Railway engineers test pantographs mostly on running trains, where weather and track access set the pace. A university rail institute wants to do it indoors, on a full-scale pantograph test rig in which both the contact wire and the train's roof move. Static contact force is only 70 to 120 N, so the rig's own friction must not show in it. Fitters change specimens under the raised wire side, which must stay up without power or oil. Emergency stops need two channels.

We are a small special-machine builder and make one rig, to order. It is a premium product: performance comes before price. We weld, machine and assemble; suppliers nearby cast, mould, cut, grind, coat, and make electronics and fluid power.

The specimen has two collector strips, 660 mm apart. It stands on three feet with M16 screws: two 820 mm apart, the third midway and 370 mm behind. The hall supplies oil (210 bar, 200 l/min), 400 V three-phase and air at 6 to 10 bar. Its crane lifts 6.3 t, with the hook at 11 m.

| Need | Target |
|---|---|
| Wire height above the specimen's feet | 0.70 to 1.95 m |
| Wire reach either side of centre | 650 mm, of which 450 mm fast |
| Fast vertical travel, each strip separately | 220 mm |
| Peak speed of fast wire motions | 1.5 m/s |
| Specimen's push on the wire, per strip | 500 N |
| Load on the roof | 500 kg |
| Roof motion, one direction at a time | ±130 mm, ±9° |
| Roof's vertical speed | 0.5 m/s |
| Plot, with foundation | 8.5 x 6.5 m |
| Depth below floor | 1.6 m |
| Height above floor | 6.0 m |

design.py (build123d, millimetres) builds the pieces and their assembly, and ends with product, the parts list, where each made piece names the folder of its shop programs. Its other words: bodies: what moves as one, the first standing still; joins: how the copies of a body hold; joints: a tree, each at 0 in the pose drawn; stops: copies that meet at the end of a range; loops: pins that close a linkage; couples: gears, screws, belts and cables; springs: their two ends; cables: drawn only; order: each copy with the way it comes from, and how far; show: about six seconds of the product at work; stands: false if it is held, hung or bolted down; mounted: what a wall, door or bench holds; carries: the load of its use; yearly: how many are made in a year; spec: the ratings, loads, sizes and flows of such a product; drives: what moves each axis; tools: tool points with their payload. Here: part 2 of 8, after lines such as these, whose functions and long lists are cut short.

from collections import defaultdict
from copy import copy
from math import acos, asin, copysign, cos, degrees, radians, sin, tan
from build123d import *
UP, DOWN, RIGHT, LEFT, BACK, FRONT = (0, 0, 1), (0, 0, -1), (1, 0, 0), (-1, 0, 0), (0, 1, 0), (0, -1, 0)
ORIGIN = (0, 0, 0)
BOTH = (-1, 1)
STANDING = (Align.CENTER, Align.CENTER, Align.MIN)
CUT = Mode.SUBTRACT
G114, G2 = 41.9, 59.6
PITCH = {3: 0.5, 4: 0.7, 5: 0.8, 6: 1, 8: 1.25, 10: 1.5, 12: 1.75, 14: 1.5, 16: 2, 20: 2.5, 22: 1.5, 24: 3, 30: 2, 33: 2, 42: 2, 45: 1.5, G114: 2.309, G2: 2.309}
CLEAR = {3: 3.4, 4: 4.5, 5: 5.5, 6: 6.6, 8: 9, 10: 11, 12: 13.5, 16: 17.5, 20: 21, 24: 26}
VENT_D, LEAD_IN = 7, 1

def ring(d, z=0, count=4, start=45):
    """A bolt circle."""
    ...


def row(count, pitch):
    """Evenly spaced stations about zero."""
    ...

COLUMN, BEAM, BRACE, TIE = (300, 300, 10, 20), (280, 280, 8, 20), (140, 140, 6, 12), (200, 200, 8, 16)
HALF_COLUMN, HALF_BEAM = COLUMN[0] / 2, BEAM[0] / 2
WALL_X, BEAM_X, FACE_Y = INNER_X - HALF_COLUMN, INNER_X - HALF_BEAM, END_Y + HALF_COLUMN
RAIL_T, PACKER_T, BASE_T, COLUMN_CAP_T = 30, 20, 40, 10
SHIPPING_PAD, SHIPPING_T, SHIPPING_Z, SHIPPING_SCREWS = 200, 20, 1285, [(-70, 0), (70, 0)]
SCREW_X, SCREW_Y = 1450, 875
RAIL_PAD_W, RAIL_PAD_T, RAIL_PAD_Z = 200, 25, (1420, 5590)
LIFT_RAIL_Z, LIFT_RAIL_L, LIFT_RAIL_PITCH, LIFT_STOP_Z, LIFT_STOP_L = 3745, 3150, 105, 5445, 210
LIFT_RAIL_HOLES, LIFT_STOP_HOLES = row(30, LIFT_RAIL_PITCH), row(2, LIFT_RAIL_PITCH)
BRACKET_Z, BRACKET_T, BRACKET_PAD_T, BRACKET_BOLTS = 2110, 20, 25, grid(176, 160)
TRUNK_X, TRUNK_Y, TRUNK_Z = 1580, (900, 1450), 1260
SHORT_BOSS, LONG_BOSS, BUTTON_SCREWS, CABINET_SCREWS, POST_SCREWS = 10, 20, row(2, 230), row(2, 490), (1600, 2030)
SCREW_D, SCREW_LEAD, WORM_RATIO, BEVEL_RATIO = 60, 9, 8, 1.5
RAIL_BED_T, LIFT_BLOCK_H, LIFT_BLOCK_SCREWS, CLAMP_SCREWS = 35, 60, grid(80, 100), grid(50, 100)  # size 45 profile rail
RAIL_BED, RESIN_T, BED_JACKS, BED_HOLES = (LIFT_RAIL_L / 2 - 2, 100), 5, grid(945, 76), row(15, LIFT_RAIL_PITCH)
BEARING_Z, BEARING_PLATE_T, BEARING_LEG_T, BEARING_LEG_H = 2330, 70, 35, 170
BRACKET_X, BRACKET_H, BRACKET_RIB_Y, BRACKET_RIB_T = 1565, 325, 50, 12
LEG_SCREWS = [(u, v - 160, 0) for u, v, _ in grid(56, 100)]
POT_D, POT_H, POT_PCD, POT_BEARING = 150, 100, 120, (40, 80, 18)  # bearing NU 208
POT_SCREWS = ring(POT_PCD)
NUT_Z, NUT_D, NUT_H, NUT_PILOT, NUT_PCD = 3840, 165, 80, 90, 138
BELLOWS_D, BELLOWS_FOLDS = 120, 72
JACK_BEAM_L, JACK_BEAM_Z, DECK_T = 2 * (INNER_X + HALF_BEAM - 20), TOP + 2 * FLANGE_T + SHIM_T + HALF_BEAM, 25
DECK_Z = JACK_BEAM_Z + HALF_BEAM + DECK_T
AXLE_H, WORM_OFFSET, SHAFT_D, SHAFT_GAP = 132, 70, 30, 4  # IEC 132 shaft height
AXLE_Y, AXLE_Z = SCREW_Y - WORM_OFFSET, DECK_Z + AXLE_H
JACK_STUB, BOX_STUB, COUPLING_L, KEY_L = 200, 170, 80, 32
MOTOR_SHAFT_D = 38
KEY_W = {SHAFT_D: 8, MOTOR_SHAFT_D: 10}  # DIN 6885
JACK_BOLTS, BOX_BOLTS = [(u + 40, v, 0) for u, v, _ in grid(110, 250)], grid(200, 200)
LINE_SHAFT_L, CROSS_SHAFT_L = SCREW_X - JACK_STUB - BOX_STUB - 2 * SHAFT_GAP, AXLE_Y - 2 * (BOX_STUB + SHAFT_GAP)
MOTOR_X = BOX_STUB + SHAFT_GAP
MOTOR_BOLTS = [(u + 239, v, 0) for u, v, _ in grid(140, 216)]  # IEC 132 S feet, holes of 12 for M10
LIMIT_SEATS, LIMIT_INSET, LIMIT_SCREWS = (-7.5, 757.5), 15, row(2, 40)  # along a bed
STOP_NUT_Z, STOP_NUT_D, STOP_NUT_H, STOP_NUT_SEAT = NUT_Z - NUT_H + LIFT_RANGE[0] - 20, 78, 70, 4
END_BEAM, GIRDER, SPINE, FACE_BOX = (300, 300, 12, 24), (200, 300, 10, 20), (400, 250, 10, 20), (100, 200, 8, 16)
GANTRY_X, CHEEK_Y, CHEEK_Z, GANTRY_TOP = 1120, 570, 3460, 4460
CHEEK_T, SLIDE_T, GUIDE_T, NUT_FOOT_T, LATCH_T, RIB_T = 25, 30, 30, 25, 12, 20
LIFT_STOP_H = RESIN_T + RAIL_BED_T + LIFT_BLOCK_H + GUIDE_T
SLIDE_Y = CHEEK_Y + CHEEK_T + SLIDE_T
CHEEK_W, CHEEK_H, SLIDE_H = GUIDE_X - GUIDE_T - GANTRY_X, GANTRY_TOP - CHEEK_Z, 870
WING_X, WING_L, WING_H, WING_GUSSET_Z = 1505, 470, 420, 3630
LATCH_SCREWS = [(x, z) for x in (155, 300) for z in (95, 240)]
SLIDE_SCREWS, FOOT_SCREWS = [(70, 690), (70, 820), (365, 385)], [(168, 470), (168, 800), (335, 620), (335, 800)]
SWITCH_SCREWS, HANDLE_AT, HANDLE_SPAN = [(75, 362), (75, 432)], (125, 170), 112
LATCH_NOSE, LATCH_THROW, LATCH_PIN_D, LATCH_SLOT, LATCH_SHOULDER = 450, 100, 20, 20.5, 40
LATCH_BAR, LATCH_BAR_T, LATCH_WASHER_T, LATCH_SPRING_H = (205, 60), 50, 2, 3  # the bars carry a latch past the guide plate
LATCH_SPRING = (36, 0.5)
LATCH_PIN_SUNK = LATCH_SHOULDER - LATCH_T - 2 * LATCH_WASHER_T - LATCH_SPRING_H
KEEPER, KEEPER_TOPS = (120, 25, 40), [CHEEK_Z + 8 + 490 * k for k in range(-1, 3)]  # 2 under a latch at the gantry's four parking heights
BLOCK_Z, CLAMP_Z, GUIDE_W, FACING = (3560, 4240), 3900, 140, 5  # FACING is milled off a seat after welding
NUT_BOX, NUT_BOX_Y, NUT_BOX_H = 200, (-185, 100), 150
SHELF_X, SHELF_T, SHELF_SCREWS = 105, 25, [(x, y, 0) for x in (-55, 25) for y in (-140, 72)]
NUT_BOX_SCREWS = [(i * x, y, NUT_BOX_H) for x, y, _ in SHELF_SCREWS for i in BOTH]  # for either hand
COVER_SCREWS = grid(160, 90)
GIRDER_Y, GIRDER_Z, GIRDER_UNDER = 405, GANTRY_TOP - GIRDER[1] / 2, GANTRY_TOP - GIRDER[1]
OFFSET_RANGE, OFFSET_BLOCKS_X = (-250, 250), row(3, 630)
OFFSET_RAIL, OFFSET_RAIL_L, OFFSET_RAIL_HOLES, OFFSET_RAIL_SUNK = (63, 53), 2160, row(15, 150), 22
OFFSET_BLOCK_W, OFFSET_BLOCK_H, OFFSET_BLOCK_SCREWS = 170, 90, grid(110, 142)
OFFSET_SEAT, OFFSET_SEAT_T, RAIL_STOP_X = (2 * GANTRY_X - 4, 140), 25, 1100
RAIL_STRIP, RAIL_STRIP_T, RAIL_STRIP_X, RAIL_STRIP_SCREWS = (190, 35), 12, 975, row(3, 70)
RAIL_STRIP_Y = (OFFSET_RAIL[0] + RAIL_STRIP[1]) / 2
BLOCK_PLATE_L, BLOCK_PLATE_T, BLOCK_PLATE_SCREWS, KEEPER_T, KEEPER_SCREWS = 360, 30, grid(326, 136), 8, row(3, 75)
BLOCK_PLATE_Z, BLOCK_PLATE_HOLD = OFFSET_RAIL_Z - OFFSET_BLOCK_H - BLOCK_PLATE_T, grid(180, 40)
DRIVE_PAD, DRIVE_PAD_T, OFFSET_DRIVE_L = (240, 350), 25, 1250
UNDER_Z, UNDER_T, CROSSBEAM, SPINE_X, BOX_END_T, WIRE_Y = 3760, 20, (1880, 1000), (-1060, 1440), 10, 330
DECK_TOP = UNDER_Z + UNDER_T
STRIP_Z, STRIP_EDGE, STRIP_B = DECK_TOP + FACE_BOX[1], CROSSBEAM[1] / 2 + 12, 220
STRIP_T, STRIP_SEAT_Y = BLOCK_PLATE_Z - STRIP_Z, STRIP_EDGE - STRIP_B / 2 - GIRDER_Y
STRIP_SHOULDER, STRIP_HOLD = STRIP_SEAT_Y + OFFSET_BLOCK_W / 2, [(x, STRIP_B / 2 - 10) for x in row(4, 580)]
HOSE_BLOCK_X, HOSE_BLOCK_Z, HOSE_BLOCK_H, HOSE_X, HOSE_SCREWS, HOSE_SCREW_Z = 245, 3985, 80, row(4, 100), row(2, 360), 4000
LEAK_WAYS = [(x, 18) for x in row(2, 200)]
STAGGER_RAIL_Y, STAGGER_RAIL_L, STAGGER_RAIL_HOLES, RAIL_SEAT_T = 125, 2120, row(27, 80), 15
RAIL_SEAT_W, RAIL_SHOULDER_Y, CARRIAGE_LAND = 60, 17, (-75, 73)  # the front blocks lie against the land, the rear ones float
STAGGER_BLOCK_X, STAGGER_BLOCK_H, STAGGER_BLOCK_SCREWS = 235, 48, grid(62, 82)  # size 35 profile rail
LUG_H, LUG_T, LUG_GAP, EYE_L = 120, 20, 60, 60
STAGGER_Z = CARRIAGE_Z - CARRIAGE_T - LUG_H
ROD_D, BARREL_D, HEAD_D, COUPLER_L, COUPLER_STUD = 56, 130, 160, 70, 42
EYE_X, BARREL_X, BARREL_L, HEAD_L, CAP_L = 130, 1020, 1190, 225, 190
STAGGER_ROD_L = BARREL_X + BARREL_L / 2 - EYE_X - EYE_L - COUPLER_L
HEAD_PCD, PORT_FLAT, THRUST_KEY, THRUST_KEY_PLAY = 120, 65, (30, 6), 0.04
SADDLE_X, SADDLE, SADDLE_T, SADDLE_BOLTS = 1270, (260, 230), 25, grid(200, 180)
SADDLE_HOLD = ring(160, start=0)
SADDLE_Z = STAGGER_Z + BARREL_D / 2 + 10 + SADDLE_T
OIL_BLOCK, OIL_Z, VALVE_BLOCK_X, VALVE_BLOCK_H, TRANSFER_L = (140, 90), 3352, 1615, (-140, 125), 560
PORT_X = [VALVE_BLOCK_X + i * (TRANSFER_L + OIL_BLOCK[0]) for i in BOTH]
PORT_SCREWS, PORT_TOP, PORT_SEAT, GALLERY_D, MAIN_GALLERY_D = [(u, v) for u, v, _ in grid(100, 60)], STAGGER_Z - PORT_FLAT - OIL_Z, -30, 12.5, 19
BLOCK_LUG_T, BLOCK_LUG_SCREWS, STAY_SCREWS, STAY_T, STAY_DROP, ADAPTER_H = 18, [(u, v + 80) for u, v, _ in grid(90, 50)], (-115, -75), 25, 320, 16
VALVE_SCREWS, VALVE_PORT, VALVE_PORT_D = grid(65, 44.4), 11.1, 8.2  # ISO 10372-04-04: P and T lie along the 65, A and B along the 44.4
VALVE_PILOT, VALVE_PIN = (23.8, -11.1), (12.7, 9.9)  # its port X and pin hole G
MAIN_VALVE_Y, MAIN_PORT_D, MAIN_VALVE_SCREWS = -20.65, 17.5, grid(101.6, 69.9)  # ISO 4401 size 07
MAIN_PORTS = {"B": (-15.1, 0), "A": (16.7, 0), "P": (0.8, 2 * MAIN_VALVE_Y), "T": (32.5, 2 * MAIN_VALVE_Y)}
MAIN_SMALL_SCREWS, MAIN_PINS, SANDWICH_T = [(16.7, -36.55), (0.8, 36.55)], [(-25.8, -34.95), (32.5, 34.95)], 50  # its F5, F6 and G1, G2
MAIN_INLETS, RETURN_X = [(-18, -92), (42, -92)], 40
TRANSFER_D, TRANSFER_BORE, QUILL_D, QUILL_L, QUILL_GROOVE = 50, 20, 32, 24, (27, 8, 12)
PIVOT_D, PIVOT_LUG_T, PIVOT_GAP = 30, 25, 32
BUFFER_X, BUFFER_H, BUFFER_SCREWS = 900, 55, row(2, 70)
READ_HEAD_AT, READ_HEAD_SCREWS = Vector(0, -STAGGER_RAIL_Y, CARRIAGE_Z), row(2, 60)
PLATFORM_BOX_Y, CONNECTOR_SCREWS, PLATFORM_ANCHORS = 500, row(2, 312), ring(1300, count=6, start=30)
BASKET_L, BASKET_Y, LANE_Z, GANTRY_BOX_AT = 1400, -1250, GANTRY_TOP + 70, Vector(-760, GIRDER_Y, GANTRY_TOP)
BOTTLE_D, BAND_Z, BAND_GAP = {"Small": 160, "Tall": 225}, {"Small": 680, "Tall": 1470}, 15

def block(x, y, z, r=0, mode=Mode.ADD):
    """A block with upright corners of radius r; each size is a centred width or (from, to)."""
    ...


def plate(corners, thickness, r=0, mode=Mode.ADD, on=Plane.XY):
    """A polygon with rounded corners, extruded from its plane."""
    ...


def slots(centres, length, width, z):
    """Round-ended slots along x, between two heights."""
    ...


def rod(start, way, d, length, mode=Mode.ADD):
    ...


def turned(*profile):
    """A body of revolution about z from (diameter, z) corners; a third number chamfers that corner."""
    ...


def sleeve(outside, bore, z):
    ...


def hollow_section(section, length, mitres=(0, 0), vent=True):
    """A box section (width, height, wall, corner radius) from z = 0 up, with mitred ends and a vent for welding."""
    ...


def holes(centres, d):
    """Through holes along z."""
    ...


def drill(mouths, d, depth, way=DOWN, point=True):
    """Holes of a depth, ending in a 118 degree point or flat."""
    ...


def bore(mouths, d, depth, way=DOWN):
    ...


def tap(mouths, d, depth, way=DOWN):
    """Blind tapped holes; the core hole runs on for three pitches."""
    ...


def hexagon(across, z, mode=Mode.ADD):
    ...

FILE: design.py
def make_pad_cover():
    with BuildPart() as piece:
        block(SHIPPING_PAD, SHIPPING_PAD, (0, 6), 20)
        holes(SHIPPING_SCREWS, CLEAR[8])
    return piece.part


def make_rail_pad():
    with BuildPart() as piece:
        block(tuple(z - LIFT_RAIL_Z for z in RAIL_PAD_Z), RAIL_PAD_W, (0, RAIL_PAD_T))
        holes([(x, 0) for x in LIFT_RAIL_HOLES] + [(LIFT_STOP_Z - LIFT_RAIL_Z + x, 0) for x in LIFT_STOP_HOLES], 12)
    return piece.part


def make_latch_keeper():
    """A thrown latch stands over it and catches its corner of the gantry, 10 kN."""
    with BuildPart() as piece:
        block((-KEEPER[0], 0), KEEPER[1], (0, KEEPER[2]))
    return piece.part


def make_bracket_pad():
    with BuildPart() as piece:
        block(230, 240, (0, BRACKET_PAD_T), 15)
        holes(BRACKET_BOLTS, 16)
    return piece.part


def make_short_boss():
    with BuildPart() as piece:
        sleeve(30, 8, (0, SHORT_BOSS))
    return piece.part


def make_long_boss():
    with BuildPart() as piece:
        sleeve(30, 8, (0, LONG_BOSS))
    return piece.part


def make_trunking_bracket():
    with BuildPart() as piece:
        block((0, 170), 40, (0, 8), 2)
        holes([(BEAM_X - TRUNK_X, 0)], CLEAR[6])
    return piece.part


# ---------------------------------------------------------------- lift
def make_bracket_back():
    with BuildPart() as piece:
        block(216, 220, (0, BRACKET_T), 10)
        holes(BRACKET_BOLTS, CLEAR[16])
    return piece.part


def make_bracket_rib():
    with BuildPart() as piece:
        reach = BEAM_X - BRACKET_X - 2 * BRACKET_T - BRACKET_PAD_T
        plate([(0, 0), (0, -BRACKET_H), (reach, -BRACKET_H), (reach, -115)], BRACKET_RIB_T)
    return piece.part


def make_bracket_front():
    with BuildPart() as piece:
        block(140, (-BRACKET_H, 0), (0, BRACKET_T), 3)
        holes(LEG_SCREWS, 12)
    return piece.part


def make_bearing_leg():
    with BuildPart() as piece:
        block(140, (-BEARING_PLATE_T - BEARING_LEG_H, -BEARING_PLATE_T), (0, BEARING_LEG_T))
        holes(LEG_SCREWS, CLEAR[12])
        bore([(u, v, BEARING_LEG_T) for u, v, _ in LEG_SCREWS], 20, 13)
    return piece.part


def make_bearing_plate():
    with BuildPart() as piece:
        back = BRACKET_X - SCREW_X
        plate([(back, -85), (back, 85), (-55, 85), (-95, 45), (-95, -45), (-55, -85)], BEARING_PLATE_T, 6)
        Hole((SCREW_D + 10) / 2)
        bore([ORIGIN], 100, 6, UP)
        holes(POT_SCREWS, 10 - PITCH[10])
        bore(POT_SCREWS, 10, 24, UP)
    return piece.part


def make_bearing_pot():
    """Steadies the foot of a screw in a roller bearing, seat N7, that lets it grow and shrink."""
    with BuildPart() as piece:
        seat = POT_BEARING[1] - 0.02
        turned((12, -POT_H), (POT_D - 10, -POT_H, 2), (POT_D - 10, -45), (POT_D, -45, 1), (POT_D, 0, 1), (99.9, 0), (99.9, 5, 1),
               (seat, 5, 1), (seat, -28), (72, -28), (72, -80), (12, -80))
        holes(POT_SCREWS, CLEAR[10])
    return piece.part


def make_foot_bearing_outer():
    with BuildPart() as piece:
        sleeve(POT_BEARING[1], 60.1, (0, POT_BEARING[2]))
    return piece.part


def make_foot_bearing_inner():
    with BuildPart() as piece:
        sleeve(60, POT_BEARING[0], (0, POT_BEARING[2]))
    return piece.part


def make_turn_sensor():
    with BuildPart() as piece:
        turned((0, -30), (12, -30), (12, 0), (18, 0), (18, 4), (11, 4), (11, 22), (0, 22))
    return piece.part


def make_bellows():
    with BuildPart() as piece:
        length, cuff = NUT_Z - NUT_H - BEARING_Z, 80
        step = (length - cuff - 20) / (2 * BELLOWS_FOLDS)
        outside = [(BELLOWS_D - 6, 0), (BELLOWS_D - 6, cuff), *[(BELLOWS_D + 4 - 36 * (k % 2), cuff + k * step) for k in range(1, 2 * BELLOWS_FOLDS)], (BELLOWS_D - 20, length)]
        turned(*outside, *[(d - 6, z) for d, z in reversed(outside)])
    return piece.part


def make_rail_bed():
    """Milled flat, set true on four jacking screws, and backed with resin."""
    with BuildPart() as piece:
        block(*RAIL_BED, (0, RAIL_BED_T))
        holes([(x, 0) for x in BED_HOLES], CLEAR[12])
        holes(BED_JACKS, 10)
        for j in BOTH:
            tap([(x + u, j * RAIL_BED[1] / 2, RAIL_BED_T - LIMIT_INSET) for x in LIMIT_SEATS for u in LIMIT_SCREWS], 6, 12, (0, -j, 0))
    return piece.part


def make_bed_resin():
    with BuildPart() as piece:
        block(*RAIL_BED, (0, RESIN_T))
        holes([(x, 0) for x in BED_HOLES], CLEAR[12])
        holes(BED_JACKS, CLEAR[10])
    return piece.part


def make_jacking_screw():
    with BuildPart() as piece:
        rod(ORIGIN, DOWN, 10, 30)
        hexagon(5, (-6, 0), CUT)
    return piece.part


def make_lift_stop():
    """Stands at a rail's upper end and meets the guide plate before a block runs off"""
    with BuildPart() as piece:
        block(LIFT_STOP_L - 1, 45, (0, LIFT_STOP_H))
        holes([(x, 0) for x in LIFT_STOP_HOLES], CLEAR[12])
    return piece.part


def rail_outline(width, height, play=0):
    w = width / 2 + play
    right = [(w, 0), (w, 0.3 * height), (w - 4, 0.4 * height), (w - 4, 0.6 * height - play), (w, 0.7 * height - play), (w, 0.9 * height + play), (w - 4, height + play)]
    return right + [(-y, z) for y, z in reversed(right)]


def profile_rail(length, width, height, stations, hole, head, sunk):
    plate(rail_outline(width, height), length, on=Plane.YZ.offset(-length / 2))
    holes([(x, 0) for x in stations], hole)
    bore([(x, 0, height) for x in stations], head, sunk)


def runner(rail, length, body, width, height, screws, d, play=0.05):
    """A block on a profile rail: steel body, end caps with wipers, tapped face."""
    block(body, width, (9, height))
    block(length, 2 * rail[0] - 2, (9, height - 2), 4)
    plate(rail_outline(*rail, play), length, mode=CUT, on=Plane.YZ.offset(-length / 2))
    bore([(u, v, height) for u, v, _ in screws], d, 20)


def runner_threads(screws, height, d):
    return female(d, [(u, v, height) for u, v, _ in screws], 20)


def make_lift_rail():
    with BuildPart() as piece:
        profile_rail(LIFT_RAIL_L, 45, 38, LIFT_RAIL_HOLES, 14, 20, 17)
    return piece.part


def make_lift_block():
    with BuildPart() as piece:
        runner((45, 38), 140, 104, 120, LIFT_BLOCK_H, LIFT_BLOCK_SCREWS, 12)
    return piece.part


def make_rail_clamp():
    with BuildPart() as piece:
        runner((45, 38), 130, 76, 120, LIFT_BLOCK_H, CLAMP_SCREWS, 12, 0.4)
    return piece.part


def make_limit_switch():
    with BuildPart() as piece:
        block(60, 42, (0, 18), 3)
        holes([(u, 0) for u in LIMIT_SCREWS], CLEAR[6])
    return piece.part


def make_jack_beam():
    with BuildPart() as piece:
        hollow_section(BEAM, JACK_BEAM_L, vent=False)
        for i in BOTH:
            bore([(i * HALF_BEAM, 0, JACK_BEAM_L / 2 + x) for x in row(2, 2 * SCREW_X)], SCREW_D + 10, BEAM[2], (-i, 0, 0))
    return piece.part


def make_beam_cap():
    with BuildPart() as piece:
        block(BEAM[0] - 8, BEAM[1] - 8, (0, COLUMN_CAP_T), 16)
    return piece.part


def make_jack_pad():
    with BuildPart() as piece:
        block(244, 320, (0, DECK_T), 10)
        Hole((SCREW_D + 10) / 2)
        holes(JACK_BOLTS, 16)
    return piece.part


def make_motor_deck():
    with BuildPart() as piece:
        end = SCREW_Y + 80
        plate([(-140, -end), (140, -end), (520, -170), (520, 170), (140, end), (-140, end)], DECK_T, 20)
        holes([(u, y + v) for y in row(3, AXLE_Y) for u, v, _ in BOX_BOLTS], 12)
        holes([(MOTOR_X + u, v) for u, v, _ in MOTOR_BOLTS], 10)
    return piece.part


def keyed_stub(tip, way, d=SHAFT_D):
    """The DIN 6885 key in a shaft end that points along way."""
    with Locations(Plane(Vector(tip) - Vector(way) * 20 + (0, 0, d / 2), x_dir=way, z_dir=UP)):
        Box(KEY_L, KEY_W[d], 6)


def make_jack_case():
    with BuildPart() as piece:
        block(236, 300, (0, 25), 15)
        turned((0, 25), (190, 25), (190, 185, 8), (150, 185), (150, 205, 3), (0, 205))
        rod((-WORM_OFFSET, -110, AXLE_H), BACK, 96, 220)
        rod((-WORM_OFFSET, -110, AXLE_H), BACK, SHAFT_D + 0.1, 220, CUT)
        rod((0, 0, 90), UP, 110.1, 115, CUT)
        Hole(SCREW_D / 2 + 0.05)
        holes(JACK_BOLTS, CLEAR[16])
    return piece.part


def make_jack_lid():
    with BuildPart() as piece:
        turned((0, -34.9), (110, -34.9), (110, 0), (146, 0), (146, 12, 3), (0, 12))
    return piece.part


def make_jack_worm():
    with BuildPart() as piece:
        rod((0, -JACK_STUB, 0), BACK, SHAFT_D, 2 * JACK_STUB)
        for j in BOTH:
            keyed_stub((0, j * JACK_STUB, 0), (0, j, 0))
    return piece.part


def make_lift_screw():
    """The screw with the jack's worm wheel, from which it hangs."""
    with BuildPart() as piece:
        foot, journal = BEARING_Z - BEARING_PLATE_T - DECK_Z - 10, POT_BEARING[0] + 0.02  # m5
        turned((0, foot - 55), (journal, foot - 55, 1), (journal, foot), (48, foot), (48, foot + 10), (SCREW_D, foot + 10, 4), (SCREW_D, 90.05), (109.8, 90.05), (109.8, 170), (0, 170))
        bore([(SCREW_D / 2, 0, STOP_NUT_Z - STOP_NUT_H / 2 - DECK_Z)], 6, STOP_NUT_SEAT, LEFT)
    return piece.part


def make_lift_nut():
    """Travelling nut and the safety nut under it, drawn as one"""
    with BuildPart() as piece:
        turned((SCREW_D + 0.1, -NUT_H), (NUT_D, -NUT_H, 2), (NUT_D, -22), (NUT_D - 6, -22), (NUT_D - 6, -18), (NUT_D, -18), (NUT_D, 0, 1),
               (NUT_PILOT - 0.1, 0), (NUT_PILOT - 0.1, 50, 1), (SCREW_D + 0.1, 50))
        holes(ring(NUT_PCD), CLEAR[12])
        bore(ring(NUT_D + 6, -NUT_H, 16, 11.25), 14, NUT_H - 22, UP)  # flutes for the hook spanner
    return piece.part


def make_stop_nut():
    """Locked on the screw by a set screw inside the bellows, it meets the travelling nut 20 beyond the stroke"""
    with BuildPart() as piece:
        turned((SCREW_D, -STOP_NUT_H), (STOP_NUT_D, -STOP_NUT_H, 1), (STOP_NUT_D, 0, 1), (SCREW_D, 0))
        bore([(STOP_NUT_D / 2, 0, -STOP_NUT_H / 2)], 6, STOP_NUT_D / 2, LEFT)
    return piece.part


def bevel_case():
    block(230, 230, (0, 18), 15)
    block(160, 160, (18, AXLE_H + 75), 14)
    rod((-80, 0, AXLE_H), RIGHT, SHAFT_D + 0.1, 160, CUT)
    rod((0, 0, AXLE_H), BACK, SHAFT_D + 0.1, 80, CUT)
    holes(BOX_BOLTS, CLEAR[12])


def bevel_output():
    rod((-BOX_STUB, 0, AXLE_H), RIGHT, SHAFT_D, 2 * BOX_STUB)
    for i in BOTH:
        keyed_stub((i * BOX_STUB, 0, AXLE_H), (i, 0, 0))


def bevel_input():
    rod((0, BOX_STUB, AXLE_H), FRONT, SHAFT_D, BOX_STUB - SHAFT_D / 2 - 0.5)
    keyed_stub((0, BOX_STUB, AXLE_H), BACK)


def make_bevel_case():
    with BuildPart() as piece:
        bevel_case()
    return piece.part


def make_bevel_output():
    with BuildPart() as piece:
        bevel_output()
    return piece.part


def make_bevel_input():
    with BuildPart() as piece:
        bevel_input()
    return piece.part


def make_reverse_bevel_case():
    with BuildPart() as piece:
        bevel_case()
    return piece.part


def make_reverse_bevel_output():
    with BuildPart() as piece:
        bevel_output()
    return piece.part


def make_reverse_bevel_input():
    with BuildPart() as piece:
        bevel_input()
    return piece.part


def drive_shaft(length):
    rod(ORIGIN, RIGHT, SHAFT_D, length)
    slots([(x, 0) for x in (20, length - 20)], KEY_L, 8, (SHAFT_D / 2 - 4, SHAFT_D))  # DIN 6885 seats


def make_line_shaft():
    with BuildPart() as piece:
        drive_shaft(LINE_SHAFT_L)
    return piece.part


def make_cross_shaft():
    with BuildPart() as piece:
        drive_shaft(CROSS_SHAFT_L)
    return piece.part


def make_shaft_key():
    with BuildPart() as piece:
        with BuildSketch():
            SlotOverall(KEY_L, 8)
        extrude(amount=7)
    return piece.part


def jaw_coupling(bores):
    """Two clamp hubs and their spider, drawn as one"""
    end = COUPLING_L / 2
    turned((0, -end), (66, -end, 1), (66, -9), (62, -9), (62, 9), (66, 9), (66, end, 1), (0, end))
    for d, z in zip(bores, (-end, 0)):
        rod((0, 0, z), UP, d + 0.04, end, CUT)
        block((0, d / 2 + 3.3), KEY_W[d] + 0.04, (z, z + end), mode=CUT)


def make_jaw_coupling():
    with BuildPart() as piece:
        jaw_coupling((SHAFT_D, SHAFT_D))
    return piece.part


def make_motor_coupling():
    with BuildPart() as piece:
        jaw_coupling((SHAFT_D, MOTOR_SHAFT_D))
    return piece.part


def make_lift_motor():
    with BuildPart() as piece:
        rod((80, 0, AXLE_H), RIGHT, 226, 340)
        with Locations(*[Pos(250, 0, AXLE_H) * Rot(angle, 0, 0) for angle in range(0, 180, 15)]):
            Box(280, 254, 5)
        rod((400, 0, AXLE_H), RIGHT, 258, 210)  # cowl over fan and brake
        rod((610, 0, AXLE_H), RIGHT, 60, 60)  # encoder
        block((170, 310), 130, (AXLE_H + 100, AXLE_H + 190), 12)
        block((145, 335), 256, (0, 16), 8)
        block((145, 335), 130, (16, 50))
        rod((80, 0, AXLE_H), RIGHT, MOTOR_SHAFT_D + 0.1, 330, CUT)
        holes(MOTOR_BOLTS, 12)
        bore([(u, v, 16) for u, v, _ in MOTOR_BOLTS], 22, 220, UP)
    return piece.part


def make_lift_motor_shaft():
    with BuildPart() as piece:
        rod((0, 0, AXLE_H), RIGHT, MOTOR_SHAFT_D, 409.9)
        keyed_stub((0, 0, AXLE_H), LEFT, MOTOR_SHAFT_D)
    return piece.part


# ---------------------------------------------------------------- gantry
def make_end_beam():
    with BuildPart() as piece:
        hollow_section(END_BEAM, 2 * CHEEK_Y)
    return piece.part


def make_girder():
    with BuildPart() as piece:
        hollow_section(GIRDER, 2 * GANTRY_X, vent=False)
        bore([(0, GIRDER[1] / 2, GANTRY_X + GANTRY_BOX_AT.X + u) for u in CONNECTOR_SCREWS], 8, GIRDER[2], FRONT)
    return piece.part


def make_spine():
    with BuildPart() as piece:
        hollow_section(SPINE, SPINE_X[1] - SPINE_X[0] - 2 * BOX_END_T)
    return piece.part


def make_spine_cap():
    with BuildPart() as piece:
        block(SPINE[0] - 8, SPINE[1] - 8, (0, BOX_END_T), 16)
    return piece.part


def make_face_box():
    with BuildPart() as piece:
        length = CROSSBEAM[0] - 2 * BOX_END_T
        hollow_section(FACE_BOX, length, vent=False)
        bore([(FACE_BOX[0] / 2, 75, length / 2 + x) for x in row(6, 315)], 9, FACE_BOX[2], LEFT)  # vents
    return piece.part


def make_box_end():
    with BuildPart() as piece:
        block((CROSSBEAM[1] - SPINE[0]) / 2, FACE_BOX[1], (0, BOX_END_T))
    return piece.part


def make_under_plate():
    """The crossbeam's underside, with a slot for the tail of each wire actuator."""
    with BuildPart() as piece:
        end, side, neck = CROSSBEAM[0] / 2, CROSSBEAM[1] / 2, SPINE[0] / 2
        rear = [(SPINE_X[1], neck), (end, neck), (end, side), (-end, side), (-end, neck), (SPINE_X[0], neck)]
        plate(rear + [(x, -y) for x, y in reversed(rear)], UNDER_T, 12)
        slots([(0, j * WIRE_Y) for j in BOTH], 1620, 110, (0, UNDER_T))
        holes([(i * (BUFFER_X + 20), v) for i in BOTH for v in BUFFER_SCREWS], 10)
    return piece.part


def make_rail_seat():
    """Both seats and their shoulders are milled and tapped in one setting of the welded crossbeam."""
    with BuildPart() as piece:
        block(STAGGER_RAIL_L, RAIL_SEAT_W, (0, RAIL_SEAT_T))
        block(STAGGER_RAIL_L, (RAIL_SHOULDER_Y, RAIL_SEAT_W / 2), (RAIL_SEAT_T, RAIL_SEAT_T + FACING))
        holes([(x, 0) for x in STAGGER_RAIL_HOLES], 8)
    return piece.part


def make_face_strip():
    """The crossbeam's top flange; the block plates' seat and shoulder are milled after welding."""
    with BuildPart() as piece:
        block(CROSSBEAM[0] - 40, STRIP_B, (0, STRIP_T))
        block(CROSSBEAM[0] - 40, (STRIP_SHOULDER, STRIP_B / 2), (STRIP_T, STRIP_T + FACING))
        holes([(x + u, STRIP_SEAT_Y + v) for x in OFFSET_BLOCKS_X for u, v, _ in BLOCK_PLATE_SCREWS], 12)
        holes(STRIP_HOLD, CLEAR[6])  # for screwing down on the mill
        tap([(HOSE_BLOCK_X + u, -STRIP_B / 2, HOSE_SCREW_Z - STRIP_Z) for u in HOSE_SCREWS], 10, 24, BACK)
    return piece.part


def make_keeper_strip():
    """The shoulder that a block is pushed against before it is screwed to its plate."""
    with BuildPart() as piece:
        block(250, (-BLOCK_PLATE_T / 2 + 3, BLOCK_PLATE_T / 2 + 6), (0, KEEPER_T), 3)
        holes([(u, 0) for u in KEEPER_SCREWS], CLEAR[8])
    return piece.part


def make_block_plate():
    with BuildPart() as piece:
        block(BLOCK_PLATE_L, OFFSET_BLOCK_W, (0, BLOCK_PLATE_T))
        holes(BLOCK_PLATE_SCREWS, CLEAR[12])
        holes(BLOCK_PLATE_HOLD, CLEAR[6])  # for screwing down on the mill
        holes(OFFSET_BLOCK_SCREWS, CLEAR[16])
        bore(OFFSET_BLOCK_SCREWS, 26, 17, UP)
        tap([(u, -OFFSET_BLOCK_W / 2, BLOCK_PLATE_T / 2) for u in KEEPER_SCREWS], 8, 14, BACK)
    return piece.part


def make_offset_seat():
    """Both seats and their shoulders are milled and tapped in one setting of the welded gantry."""
    with BuildPart() as piece:
        block(*OFFSET_SEAT, (0, OFFSET_SEAT_T))
        block(OFFSET_SEAT[0], (OFFSET_RAIL[0] / 2, OFFSET_SEAT[1] / 2), (OFFSET_SEAT_T, OFFSET_SEAT_T + FACING))
        holes([(x, 0) for x in OFFSET_RAIL_HOLES], 16)
        holes([(i * RAIL_STOP_X, 0) for i in BOTH], 16)
        holes([(i * RAIL_STRIP_X + u, -RAIL_STRIP_Y) for i in BOTH for u in RAIL_STRIP_SCREWS], 6)
    return piece.part


def make_rail_strip():
    """Keeps a rail's end against its shoulder; the blocks pass under it."""
    with BuildPart() as piece:
        block(*RAIL_STRIP, (0, RAIL_STRIP_T))
        holes([(u, 0) for u in RAIL_STRIP_SCREWS], CLEAR[6])
        bore([(u, 0, RAIL_STRIP_T) for u in RAIL_STRIP_SCREWS], 11, 5)
    return piece.part


def make_rail_stop():
    """Keeps the blocks on their rail while the offset cylinder is unpinned."""
    with BuildPart() as piece:
        block(35, 60, (0, 30))
        Hole(CLEAR[16] / 2)
    return piece.part


def make_offset_rail():
    with BuildPart() as piece:
        profile_rail(OFFSET_RAIL_L, *OFFSET_RAIL, OFFSET_RAIL_HOLES, 18, 26, OFFSET_RAIL_SUNK)
    return piece.part


def make_gantry_gusset():
    with BuildPart() as piece:
        plate([(0, 0), (-170, 0), (-170, -20), (-20, -115), (0, -115)], RIB_T)
    return piece.part


def make_buffer_block():
    with BuildPart() as piece:
        block((0, 40), 100, (0, BUFFER_H))
        holes([(20, v) for v in BUFFER_SCREWS], CLEAR[10])
        tap([(0, 0, BUFFER_H - 25)], 10, 21, RIGHT)
    return piece.part


def make_rubber_buffer():
    with BuildPart() as piece:
        turned((0, -18), (10, -18), (10, 0), (50, 0), (44, 45, 5), (0, 45))
    return piece.part


def make_cheek():
    with BuildPart() as piece:
        plate([(0, 30), (30, 0), (CHEEK_W - 45, 0), (CHEEK_W - 3, 70), (CHEEK_W - 3, SLIDE_H), (END_BEAM[0] + 15, CHEEK_H), (0, CHEEK_H)], CHEEK_T, 10)
        holes(SLIDE_SCREWS + FOOT_SCREWS, 16)
        holes(LATCH_SCREWS, 16)  # for the trestles that the gantry is built on
    return piece.part


def make_cheek_wing():
    """Keeps the service loop out of the crossbeam's way."""
    with BuildPart() as piece:
        plate([(0, 10), (0, WING_H), (-60, WING_H), (-WING_L, 220), (-WING_L, 70), (60 - WING_L, 10)], RIB_T)
    return piece.part


def make_wing_gusset():
    with BuildPart() as piece:
        plate([(0, 0), (0, -220), (20, -220), (60, -50), (160, -20), (160, 0)], RIB_T)
    return piece.part


def make_slide_plate():
    with BuildPart() as piece:
        plate([(10, 30), (CHEEK_W - 60, 30), (CHEEK_W, 90), (CHEEK_W, SLIDE_H), (10, SLIDE_H)], SLIDE_T)
        holes(SLIDE_SCREWS + FOOT_SCREWS, CLEAR[16])
    return piece.part


def make_guide_plate():
    """The blocks' face is milled after welding."""
    with BuildPart() as piece:
        block((10, SLIDE_H), GUIDE_W, (0, GUIDE_T), 6)
        holes([(z - CHEEK_Z + u, v) for z in BLOCK_Z for u, v, _ in LIFT_BLOCK_SCREWS] + [(CLAMP_Z - CHEEK_Z + u, v) for u, v, _ in CLAMP_SCREWS], CLEAR[12])
    return piece.part

def make_latch_plate():
    """Pushed outward to its slots' ends, it stands over a keeper on the tower and leaves its switch."""
    with BuildPart() as piece:
        plate([(5, 45), (40, 10), (LATCH_NOSE, 10), (LATCH_NOSE, 290), (310, 345), (70, 345), (55, 315), (5, 295)], LATCH_T, 8)
        inner, outer = LATCH_SCREWS[0][0] - LATCH_THROW, LATCH_SCREWS[-1][0]
        slots([((inner + outer) / 2, z) for _, z in LATCH_SCREWS[:2]], outer - inner + LATCH_SLOT, LATCH_SLOT, (0, LATCH_T))
        holes([(HANDLE_AT[0] + u, HANDLE_AT[1]) for u in row(2, HANDLE_SPAN)], 6)
    return piece.part


def make_latch_bar():
    with BuildPart() as piece:
        pins = [(x, 0, LATCH_BAR_T) for x in row(2, LATCH_SCREWS[-1][0] - LATCH_SCREWS[0][0])]
        block(*LATCH_BAR, (0, LATCH_BAR_T))
        holes(pins, 16)
        bore(pins, LATCH_PIN_D, LATCH_PIN_SUNK)
    return piece.part


def make_switch_post():
    with BuildPart() as piece:
        block(90, 40, (0, LATCH_BAR_T))
        tap([(u, 0, LATCH_BAR_T) for u in row(2, SWITCH_SCREWS[1][1] - SWITCH_SCREWS[0][1])], 6, 14)
    return piece.part


def make_latch_bolt():
    with BuildPart() as piece:
        turned((0, -LATCH_SHOULDER - 22), (16, -LATCH_SHOULDER - 22, 1), (16, -LATCH_SHOULDER), (LATCH_PIN_D - 0.03, -LATCH_SHOULDER), (LATCH_PIN_D - 0.03, 0), (30, 0), (30, 14, 1), (0, 14))
        hexagon(10, (7, 14), CUT)
    return piece.part


def make_latch_washer():
    with BuildPart() as piece:
        sleeve(40, LATCH_SLOT, (0, LATCH_WASHER_T))
    return piece.part


def make_latch_spring():
    """A curved spring washer, as it sits."""
    with BuildPart() as piece:
        d, strip = LATCH_SPRING
        with BuildSketch(Plane.XZ):
            with BuildLine():
                arcs = [ThreePointArc((-d / 2, z), (0, LATCH_SPRING_H - strip + z), (d / 2, z)) for z in (0, strip)]
                for end in (0, 1):
                    Line(arcs[0] @ end, arcs[1] @ end)
            make_face()
        extrude(amount=d, both=True)
        rod(ORIGIN, UP, d - 0.1, LATCH_SPRING_H + 1, Mode.INTERSECT)
        Hole(LATCH_SLOT / 2)
    return piece.part


def make_latch_handle():
    with BuildPart() as piece:
        with BuildSketch(Plane.XZ):
            RectangleRounded(HANDLE_SPAN + 20, 80, 14)
            RectangleRounded(HANDLE_SPAN - 20, 56, 8, mode=CUT)
        extrude(amount=10, both=True)
        split(bisect_by=Plane.XY)
        holes([(u, 0) for u in row(2, HANDLE_SPAN)], CLEAR[6])
        bore([(u, 0, 40) for u in row(2, HANDLE_SPAN)], 11, 20)
    return piece.part


def make_latch_switch():
    with BuildPart() as piece:
        block(92, 40, (0, 20), 4)
        block(50, 40, (20, 36), 4)
        rod((46, 0, 12), RIGHT, 18, 30)
        holes([(u, 0) for u in row(2, 70)], CLEAR[6])
    return piece.part


def make_nut_foot():
    with BuildPart() as piece:
        block((140, CHEEK_W - 20), (440, 840), (0, NUT_FOOT_T), 10)
        holes(FOOT_SCREWS, CLEAR[16])
    return piece.part


def make_nut_shelf():
    with BuildPart() as piece:
        block((-SHELF_X, 75), (SLIDE_Y + NUT_FOOT_T - SCREW_Y, NUT_BOX_Y[1]), (0, SHELF_T))
        Hole((SCREW_D + 10) / 2)
        holes(SHELF_SCREWS, CLEAR[16])
    return piece.part


def make_nut_rib():
    with BuildPart() as piece:
        plate([(0, -85), (30, -85), (300, 0), (300, 45), (30, 300), (0, 300)], RIB_T)
    return piece.part


def make_nut_gusset():
    with BuildPart() as piece:
        plate([(0, SHELF_T), (300, SHELF_T), (300, 45), (30, 300), (0, 300)], RIB_T)
    return piece.part


def make_nut_housing():
    with BuildPart() as piece:
        block(NUT_BOX, NUT_BOX_Y, (0, NUT_BOX_H))
        Hole((SCREW_D + 20) / 2)
        bore([ORIGIN], NUT_PILOT + 0.4, 52, UP)
        tap(ring(NUT_PCD), 12, 24, UP)
        tap(NUT_BOX_SCREWS, 16, 24)
        holes(NUT_BOX_SCREWS[:4], 11)  # for screwing it to the mill's table
        tap([(u, NUT_BOX_Y[1], NUT_BOX_H / 2 + v) for u, v, _ in COVER_SCREWS], 12, 22, FRONT)
    return piece.part


def make_nut_cover():
    with BuildPart() as piece:
        block(NUT_BOX, NUT_BOX_H - 10, (0, 6), 6)
        holes(COVER_SCREWS, CLEAR[12])
    return piece.part


def make_stagger_rail():
    with BuildPart() as piece:
        profile_rail(STAGGER_RAIL_L, 34, 29, STAGGER_RAIL_HOLES, 9, 14, 12)
    return piece.part


def make_stagger_block():
    with BuildPart() as piece:
        runner((34, 29), 205, 140, 100, STAGGER_BLOCK_H, STAGGER_BLOCK_SCREWS, 10)
    return piece.part


def make_face_block():
    with BuildPart() as piece:
        block(210, OFFSET_BLOCK_W, (OFFSET_BLOCK_H - 37, OFFSET_BLOCK_H))
        block(210, 150, (15, OFFSET_BLOCK_H))
        block(266, 126, (15, OFFSET_BLOCK_H - 2), 4)
        block(290, 110, (18, OFFSET_BLOCK_H - 12), 3)  # scrapers
        plate(rail_outline(*OFFSET_RAIL, 0.05), 290, mode=CUT, on=Plane.YZ.offset(-145))
        holes(OFFSET_BLOCK_SCREWS, 16)
        bore(OFFSET_BLOCK_SCREWS, 32, OFFSET_BLOCK_H - 25, UP)
    return piece.part


def pin_eye():
    width = PIVOT_GAP - 0.2
    rod((0, -width / 2, 0), BACK, 76, width)
    block((0, 60), width, 56)
    rod((0, -width / 2, 0), BACK, PIVOT_D + 0.04, width, CUT)


def make_offset_cylinder():
    """From its rear eye along x"""
    with BuildPart() as piece:
        pin_eye()
        block((60, 220), (-80, 245), 160, 30)  # gear case
        rod((220, 0, 0), RIGHT, 120, 690)
        rod((220, 165, 0), RIGHT, 140, 330)  # motor, brake and encoder
        block((260, 360), (120, 210), (60, 110), 8)
        rod((250, 0, 0), RIGHT, 70.1, 660, CUT)
    return piece.part


def make_offset_ram():
    """From its eye back along x"""
    with BuildPart() as piece:
        pin_eye()
        rod((60, 0, 0), RIGHT, 70, 670)
    return piece.part


def make_drive_pad():
    """Leads the offset cylinder's push into the walls of a box section"""
    with BuildPart() as piece:
        block(*DRIVE_PAD, (0, DRIVE_PAD_T), 15)
    return piece.part


def make_drive_lug():
    """Two of them stand on the crossbeam and take the offset cylinder's eye"""
    with BuildPart() as piece:
        foot = DECK_TOP + SPINE[1] + DRIVE_PAD_T - GIRDER_Z
        with BuildSketch() as outline:
            Polygon((-105, foot), (105, foot), (42, 45), (-42, 45), align=None)
            fillet(outline.vertices().group_by(Axis.Y)[-1], 36)
        extrude(amount=PIVOT_LUG_T)
        Hole(PIVOT_D / 2 + 0.01)
    return piece.part


def make_hose_block():
    with BuildPart() as piece:
        block(400, HOSE_BLOCK_H, (0, HOSE_BLOCK_H))
        holes([(x, 0) for x in HOSE_X], 22 - PITCH[22])
        bore([(x, 0, HOSE_BLOCK_H) for x in HOSE_X], 22, 18)
        bore([(x, 0, 0) for x in HOSE_X], 22, 18, UP)
        holes(LEAK_WAYS, 14 - PITCH[14])
        bore([(*at, HOSE_BLOCK_H) for at in LEAK_WAYS], 14, 14)
        bore([(*at, 0) for at in LEAK_WAYS], 14, 14, UP)
        bore([(x, -HOSE_BLOCK_H / 2, HOSE_SCREW_Z - HOSE_BLOCK_Z) for x in HOSE_SCREWS], CLEAR[10], HOSE_BLOCK_H, BACK)
    return piece.part


def make_hose_coupling():
    with BuildPart() as piece:
        turned((0, -14), (22, -14), (22, 0), (30, 0), (30, 40), (42, 40, 2), (42, 95), (36, 95), (36, 103), (46, 103, 2), (46, 150, 2), (32, 150), (32, 215, 3), (0, 215))
        for z in (0, 165):
            hexagon(38, (z, z + 22))
        Hole(7)
    return piece.part


def make_leak_coupling():
    with BuildPart() as piece:
        turned((0, -10), (14, -10), (14, 0), (18, 0), (18, 80), (28, 80, 2), (28, 120), (24, 120), (24, 126), (30, 126, 2), (30, 160, 2), (20, 160), (20, 200, 2), (0, 200))
        for z in (0, 170):
            hexagon(22, (z, z + 14))
        Hole(4)
    return piece.part


def make_hose_union():
    with BuildPart() as piece:
        hexagon(27, (0, 30))
        rod((0, 0, -14), UP, 22, 54)
        Hole(7)
    return piece.part


def make_large_union():
    with BuildPart() as piece:
        hexagon(41, (0, 34))
        rod((0, 0, -18), UP, 33, 66)
        Hole(11)
    return piece.part


def make_small_union():
    with BuildPart() as piece:
        hexagon(19, (0, 16))
        rod(ORIGIN, DOWN, 14, 10)
        Hole(3)
    return piece.part


def make_drain_tee():
    with BuildPart() as piece:
        hexagon(19, (0, 40))
        rod(ORIGIN, DOWN, 14, 10)
        rod((0, 0, 28), RIGHT, 16, 22)
        rod((0, 0, 28), RIGHT, 7, 22, CUT)
        Hole(4)
    return piece.part


def make_port_plug():
    with BuildPart() as piece:
        turned((0, -10), (14, -10), (14, 0), (19, 0), (19, 4), (0, 4))
        hexagon(6, (-2, 4), CUT)
    return piece.part


def make_gallery_plug():
    with BuildPart() as piece:
        turned((0, -14), (22, -14), (22, 0), (27, 0), (27, 4), (0, 4))
        hexagon(10, (-4, 4), CUT)
    return piece.part


# ---------------------------------------------------------------- stagger cylinder
def make_stagger_barrel():
    """The cylinder's outside along z, with its keyed foot on the -x side, and its port flats and the lug for the valve block on the other."""
    with BuildPart() as piece:
        end, foot, top, lug = BARREL_L + CAP_L, SADDLE_X - BARREL_X, STAGGER_Z - SADDLE_Z, VALVE_BLOCK_X - BARREL_X
        turned((ROD_D + 0.1, -HEAD_L), (HEAD_D, -HEAD_L, 5), (HEAD_D, 0, 12), (BARREL_D, 0), (BARREL_D, BARREL_L), (HEAD_D, BARREL_L, 12), (HEAD_D, end, 5), (0, end),
               (0, BARREL_L), (ROD_D + 0.1, BARREL_L))
        for at in ring(HEAD_PCD, -HEAD_L, 8, 22.5):  # the gland's screws
            rod(at, DOWN, 18, 12)
        rod((0, -HEAD_D / 2 - 3, -HEAD_L / 2), BACK, 20, 8)  # bleed screw
        block((top, top + SADDLE_T), SADDLE[1], (foot - SADDLE[0] / 2, foot + SADDLE[0] / 2))
        block((top, -40), 100, (foot - 110, foot + 110))
        block((top - THRUST_KEY[1] + 0.5, top), SADDLE[1], (foot - THRUST_KEY[0] / 2, foot + THRUST_KEY[0] / 2))
        bore([(top, v, foot + u) for u, v, _ in SADDLE_BOLTS], CLEAR[16], SADDLE_T, RIGHT)
        face = -OIL_BLOCK[1] / 2
        block((0, STAGGER_Z - OIL_Z - 35), (face - BLOCK_LUG_T, face), (lug - OIL_BLOCK[0] / 2, lug + OIL_BLOCK[0] / 2))
        bore([(STAGGER_Z - OIL_Z - v, face, lug + u) for u, v in BLOCK_LUG_SCREWS], CLEAR[16], BLOCK_LUG_T, FRONT)
        for i, x in zip(BOTH, PORT_X):  # each port block bears on the outer end of its flat
            port = x - BARREL_X
            block((PORT_FLAT, HEAD_D), HEAD_D, tuple(sorted((port + i * OIL_BLOCK[0] / 2, port - i * (OIL_BLOCK[0] / 2 + 5)))), mode=CUT)
            bore([(PORT_FLAT, 0, port)], MAIN_GALLERY_D, 30, LEFT)
            bore(port_threads(x), 10, 20, LEFT)
    return piece.part


def port_threads(x):
    return [(PORT_FLAT, v, x - BARREL_X + u) for u, v in PORT_SCREWS]


def make_saddle_plate():
    """Faced and grooved after welding: the groove takes the cylinder's full push of 106 kN from the key on its foot."""
    with BuildPart() as piece:
        block(*SADDLE, (0, SADDLE_T), 10)
        block(THRUST_KEY[0] + THRUST_KEY_PLAY, SADDLE[1], (SADDLE_T - THRUST_KEY[1], SADDLE_T), mode=CUT)
        holes(SADDLE_BOLTS, 16)
        holes(SADDLE_HOLD, 9)  # for screwing it to the mill's table
    return piece.part


def make_saddle_web():
    """Spreads the cylinder's moment along the crossbeam's underside."""
    with BuildPart() as piece:
        deck, end = UNDER_Z - SADDLE_Z - SADDLE_T, SPINE_X[1] - SADDLE_X - 15
        plate([(-120, 0), (120, 0), (end, deck - 20), (end, deck), (-300, deck), (-300, deck - 20)], RIB_T)
    return piece.part


def make_stagger_rod():
    with BuildPart() as piece:
        turned((0, 0), (ROD_D, 0, 2), (ROD_D, STAGGER_ROD_L), (0, STAGGER_ROD_L))
        bore([ORIGIN], COUPLER_STUD, 50, UP)
    return piece.part


def make_rod_coupler():
    """Lets the eye lie 2 off the rod's axis, so that the rails put no side load on the rod"""
    with BuildPart() as piece:
        turned((0, 0), (60, 0, 1), (60, 14), (84, 14, 3), (84, COUPLER_L, 3), (COUPLER_STUD, COUPLER_L), (COUPLER_STUD, COUPLER_L + 45, 2), (0, COUPLER_L + 45))
        bore([ORIGIN], 30, 36, UP)
    return piece.part


def quill_socket(side):
    """The bore in a block's side, with a lead-in for the O-ring, in which a transfer tube floats."""
    mouth, way = (side * OIL_BLOCK[0] / 2, 0, OIL_BLOCK[1] / 2), (-side, 0, 0)
    bore([mouth], QUILL_D, QUILL_L + 1, way)
    with Locations(Plane(mouth, z_dir=way)):
        Cone(QUILL_D / 2 + LEAD_IN, QUILL_D / 2, LEAD_IN / tan(radians(30)), align=STANDING, mode=CUT)


def make_port_block():
    with BuildPart() as piece:
        block(OIL_BLOCK[0], (-60, PORT_TOP), (0, OIL_BLOCK[1]), 3)
        middle = OIL_BLOCK[1] / 2
        drill([(0, PORT_TOP, middle)], MAIN_GALLERY_D, PORT_TOP + 10, FRONT)
        bore([(0, PORT_TOP, middle)], 28, 1.5, FRONT)
        drill([(OIL_BLOCK[0] / 2, 0, middle)], MAIN_GALLERY_D - 1, OIL_BLOCK[0] / 2, LEFT)
        quill_socket(1)
        bore([(u, -60, middle + v) for u, v in PORT_SCREWS], CLEAR[10], PORT_TOP + 60, BACK)
        bore([(u, -60, middle + v) for u, v in PORT_SCREWS], 17, 60 + PORT_SEAT, BACK)
    return piece.part


def make_transfer_tube():
    """Seamless tube that floats in its sockets, free of the barrel's stretch and heat."""
    with BuildPart() as piece:
        d, (root, near, far), end = QUILL_D - 0.06, QUILL_GROOVE, TRANSFER_L / 2 - 0.5 + QUILL_L
        half = [(TRANSFER_BORE, end), (d, end, 1), (d, end - near), (root, end - near), (root, end - far), (d, end - far), (d, end - QUILL_L), (TRANSFER_D, end - QUILL_L, 1)]
        turned(*half, *[(d, -z, *edge) for d, z, *edge in reversed(half)])
    return piece.part


def make_valve_block():
    """A and B lead to the transfer tubes; P runs down past its inlet to the accumulator, T past its outlet to a plug.
    The valve's pilot is fed and drained inside it, so the face blanks ports X and Y."""
    with BuildPart() as piece:
        face, middle, end = OIL_BLOCK[1], OIL_BLOCK[1] / 2, -VALVE_BLOCK_H[0]
        block(OIL_BLOCK[0], VALVE_BLOCK_H, (0, face), 3)
        drill([(*at, face) for at in MAIN_PORTS.values()], MAIN_PORT_D, middle)
        tap([(u, MAIN_VALVE_Y + v, face) for u, v, _ in MAIN_VALVE_SCREWS], 10, 18)
        tap([(u, MAIN_VALVE_Y + v, face) for u, v in MAIN_SMALL_SCREWS], 6, 13)
        drill([(u, MAIN_VALVE_Y + v, face) for u, v in MAIN_PINS], 4, 8)
        tap([(u, v, 0) for u, v in BLOCK_LUG_SCREWS], 16, 31, UP)
        tap([(-OIL_BLOCK[0] / 2, y, middle) for y in STAY_SCREWS], 8, 18, RIGHT)
        for i, x, port, inlet in zip(BOTH, (0, RETURN_X), (33, 22), MAIN_INLETS):
            drill([(i * OIL_BLOCK[0] / 2, 0, middle)], MAIN_GALLERY_D, OIL_BLOCK[0] / 2 - 14, (-i, 0, 0))
            quill_socket(i)
            drill([(x, -end, middle)], MAIN_GALLERY_D, end - 31, BACK)
            tap([(x, -end, middle)], port, 21, BACK)
            bore([(*inlet, face)], 33, 21)
            drill([(*inlet, face)], 33 - PITCH[33], middle + 3)
    return piece.part


def main_valve_face():
    """The six screw holes and two locating pins of ISO 4401-07."""
    holes(MAIN_VALVE_SCREWS, CLEAR[10])
    holes(MAIN_SMALL_SCREWS, CLEAR[6])
    for at in MAIN_PINS:
        rod((*at, 0), DOWN, 3, 4)


def make_stagger_valve():
    with BuildPart() as piece:
        block(140, 92, (0, 45), 4)
        block(250, 52, (12, 92), 4)
        block(70, 92, (45, 100), 4)
        block(120, 50, (92, 180), 6)
        main_valve_face()
        bore([(*at, 100) for at in MAIN_SMALL_SCREWS], 11, 60)
    return piece.part


def make_port_relief():
    """Keeps either side of the piston to 250 bar, where the rod side would otherwise reach 410"""
    with BuildPart() as piece:
        block(140, 92, (0, SANDWICH_T), 4)
        rod((-130, 0, SANDWICH_T / 2), RIGHT, 32, 260)
        holes([(u, v - MAIN_VALVE_Y) for u, v in MAIN_PORTS.values()], MAIN_PORT_D)
        main_valve_face()
        bore([(*at, SANDWICH_T) for at in MAIN_PINS], 4, 8)
    return piece.part


def make_bottle_adapter():
    with BuildPart() as piece:
        hexagon(55, (5, ADAPTER_H))
        turned((0, -18), (33, -18), (33, 0), (41, 0), (41, 6), (G114, 6), (G114, ADAPTER_H + 20), (0, ADAPTER_H + 20))
        Hole(11)
    return piece.part


def make_bottle_stay():
    """Carries the band round the hanging accumulator."""
    with BuildPart() as piece:
        reach = BOTTLE_D["Small"] / 2 + BAND_GAP - OIL_BLOCK[0] / 2
        low, high = STAY_SCREWS[0] - 15, STAY_SCREWS[1] + 15
        plate([(0, high), (0, low), (reach, low), (reach, -STAY_DROP - 25), (reach + 20, -STAY_DROP - 25), (reach + 20, high)], STAY_T)
        bore([(0, y, STAY_T / 2) for y in STAY_SCREWS], CLEAR[8], reach + 20, RIGHT)
    return piece.part


def make_servo_valve():
    with BuildPart() as piece:
        block(86, 66, (0, 38), 5)
        block(28, 130, (6, 38), 4)
        block(46, 50, (38, 92), 8)
        holes(VALVE_SCREWS, CLEAR[8])
        rod((*VALVE_PIN, 0), DOWN, 2.5, 2)
    return piece.part


def bottle(d, length, neck, port=None):
    """An accumulator's shell with the gas valve on top: a diaphragm type on its M22 x 1.5 stud, a bladder type on its tapped oil port."""
    rod((0, 0, neck), UP, d, length)
    fillet(edges().filter_by(GeomType.CIRCLE), 0.36 * d)
    if port:
        rod(ORIGIN, UP, round(1.27 * port), neck + 10)
        bore([ORIGIN], port, 28, UP)
    else:
        hexagon(36, (0, neck + 4))
        rod(ORIGIN, DOWN, 22, 14)
    rod((0, 0, neck + length), UP, 16, 18)


def make_stagger_accumulator():
    with BuildPart() as piece:
        bottle(BOTTLE_D["Small"], 310, 10, G114)
        rod((0, 0, 320), UP, 30, 70)
    return piece.part


def make_read_head():
    with BuildPart() as piece:
        block(90, 34, (0, 18.3), 3)
        bore([(u, 0, 0) for u in READ_HEAD_SCREWS], 6, 13, UP)
    return piece.part


def o_ring(inside, cord):
    Torus((inside + cord) / 2, cord / 2)


def make_quill_o_ring():
    with BuildPart() as piece:
        o_ring(QUILL_GROOVE[0], 3)
    return piece.part


def make_port_o_ring():
    with BuildPart() as piece:
        o_ring(16, 2)
    return piece.part


def make_main_o_ring():
    with BuildPart() as piece:
        o_ring(24, 2)
    return piece.part


def make_stagger_eye():
    with BuildPart() as piece:
        rod((-10, 0, 0), RIGHT, 84, 20)
        block(20, 40, (-EYE_L, -25))
        hexagon(46, (-EYE_L, -EYE_L + 8))
        rod((0, 0, -EYE_L), DOWN, 30, 32)
        Sphere(22.04, rotation=(0, 90, 0), mode=CUT)
    return piece.part


def make_stagger_eye_ball():
    with BuildPart() as piece:
        Sphere(22, rotation=(0, 90, 0))
        block(PIVOT_GAP - 2, 50, 50, mode=Mode.INTERSECT)
        rod((-PIVOT_GAP / 2, 0, 0), RIGHT, PIVOT_D + 0.02, PIVOT_GAP, CUT)
    return piece.part


def make_pivot_bolt():
    with BuildPart() as piece:
        turned((0, -109), (24, -109, 1), (24, -82), (PIVOT_D - 0.02, -82, 0.5), (PIVOT_D - 0.02, 0), (45, 0), (45, 18, 1), (0, 18))
        hexagon(14, (8, 18), CUT)
    return piece.part


def make_pivot_lug():
    with BuildPart() as piece:
        with BuildSketch() as outline:
            Polygon((-70, LUG_H), (-38, -42), (38, -42), (70, LUG_H), align=None)
            fillet(outline.vertices().group_by(Axis.Y)[0], 36)
        extrude(amount=PIVOT_LUG_T)
        Hole(PIVOT_D / 2 + 0.01)
    return piece.part


def make_rod_end():
    with BuildPart() as piece:
        rod((-10, 0, 0), RIGHT, 74, 20)
        block(20, 30, (-EYE_L, -25))
        hexagon(41, (-EYE_L, -EYE_L + 10))
        rod((0, 0, -EYE_L), DOWN, 30, 30)
        Sphere(25.04, rotation=(0, 90, 0), mode=CUT)
    return piece.part
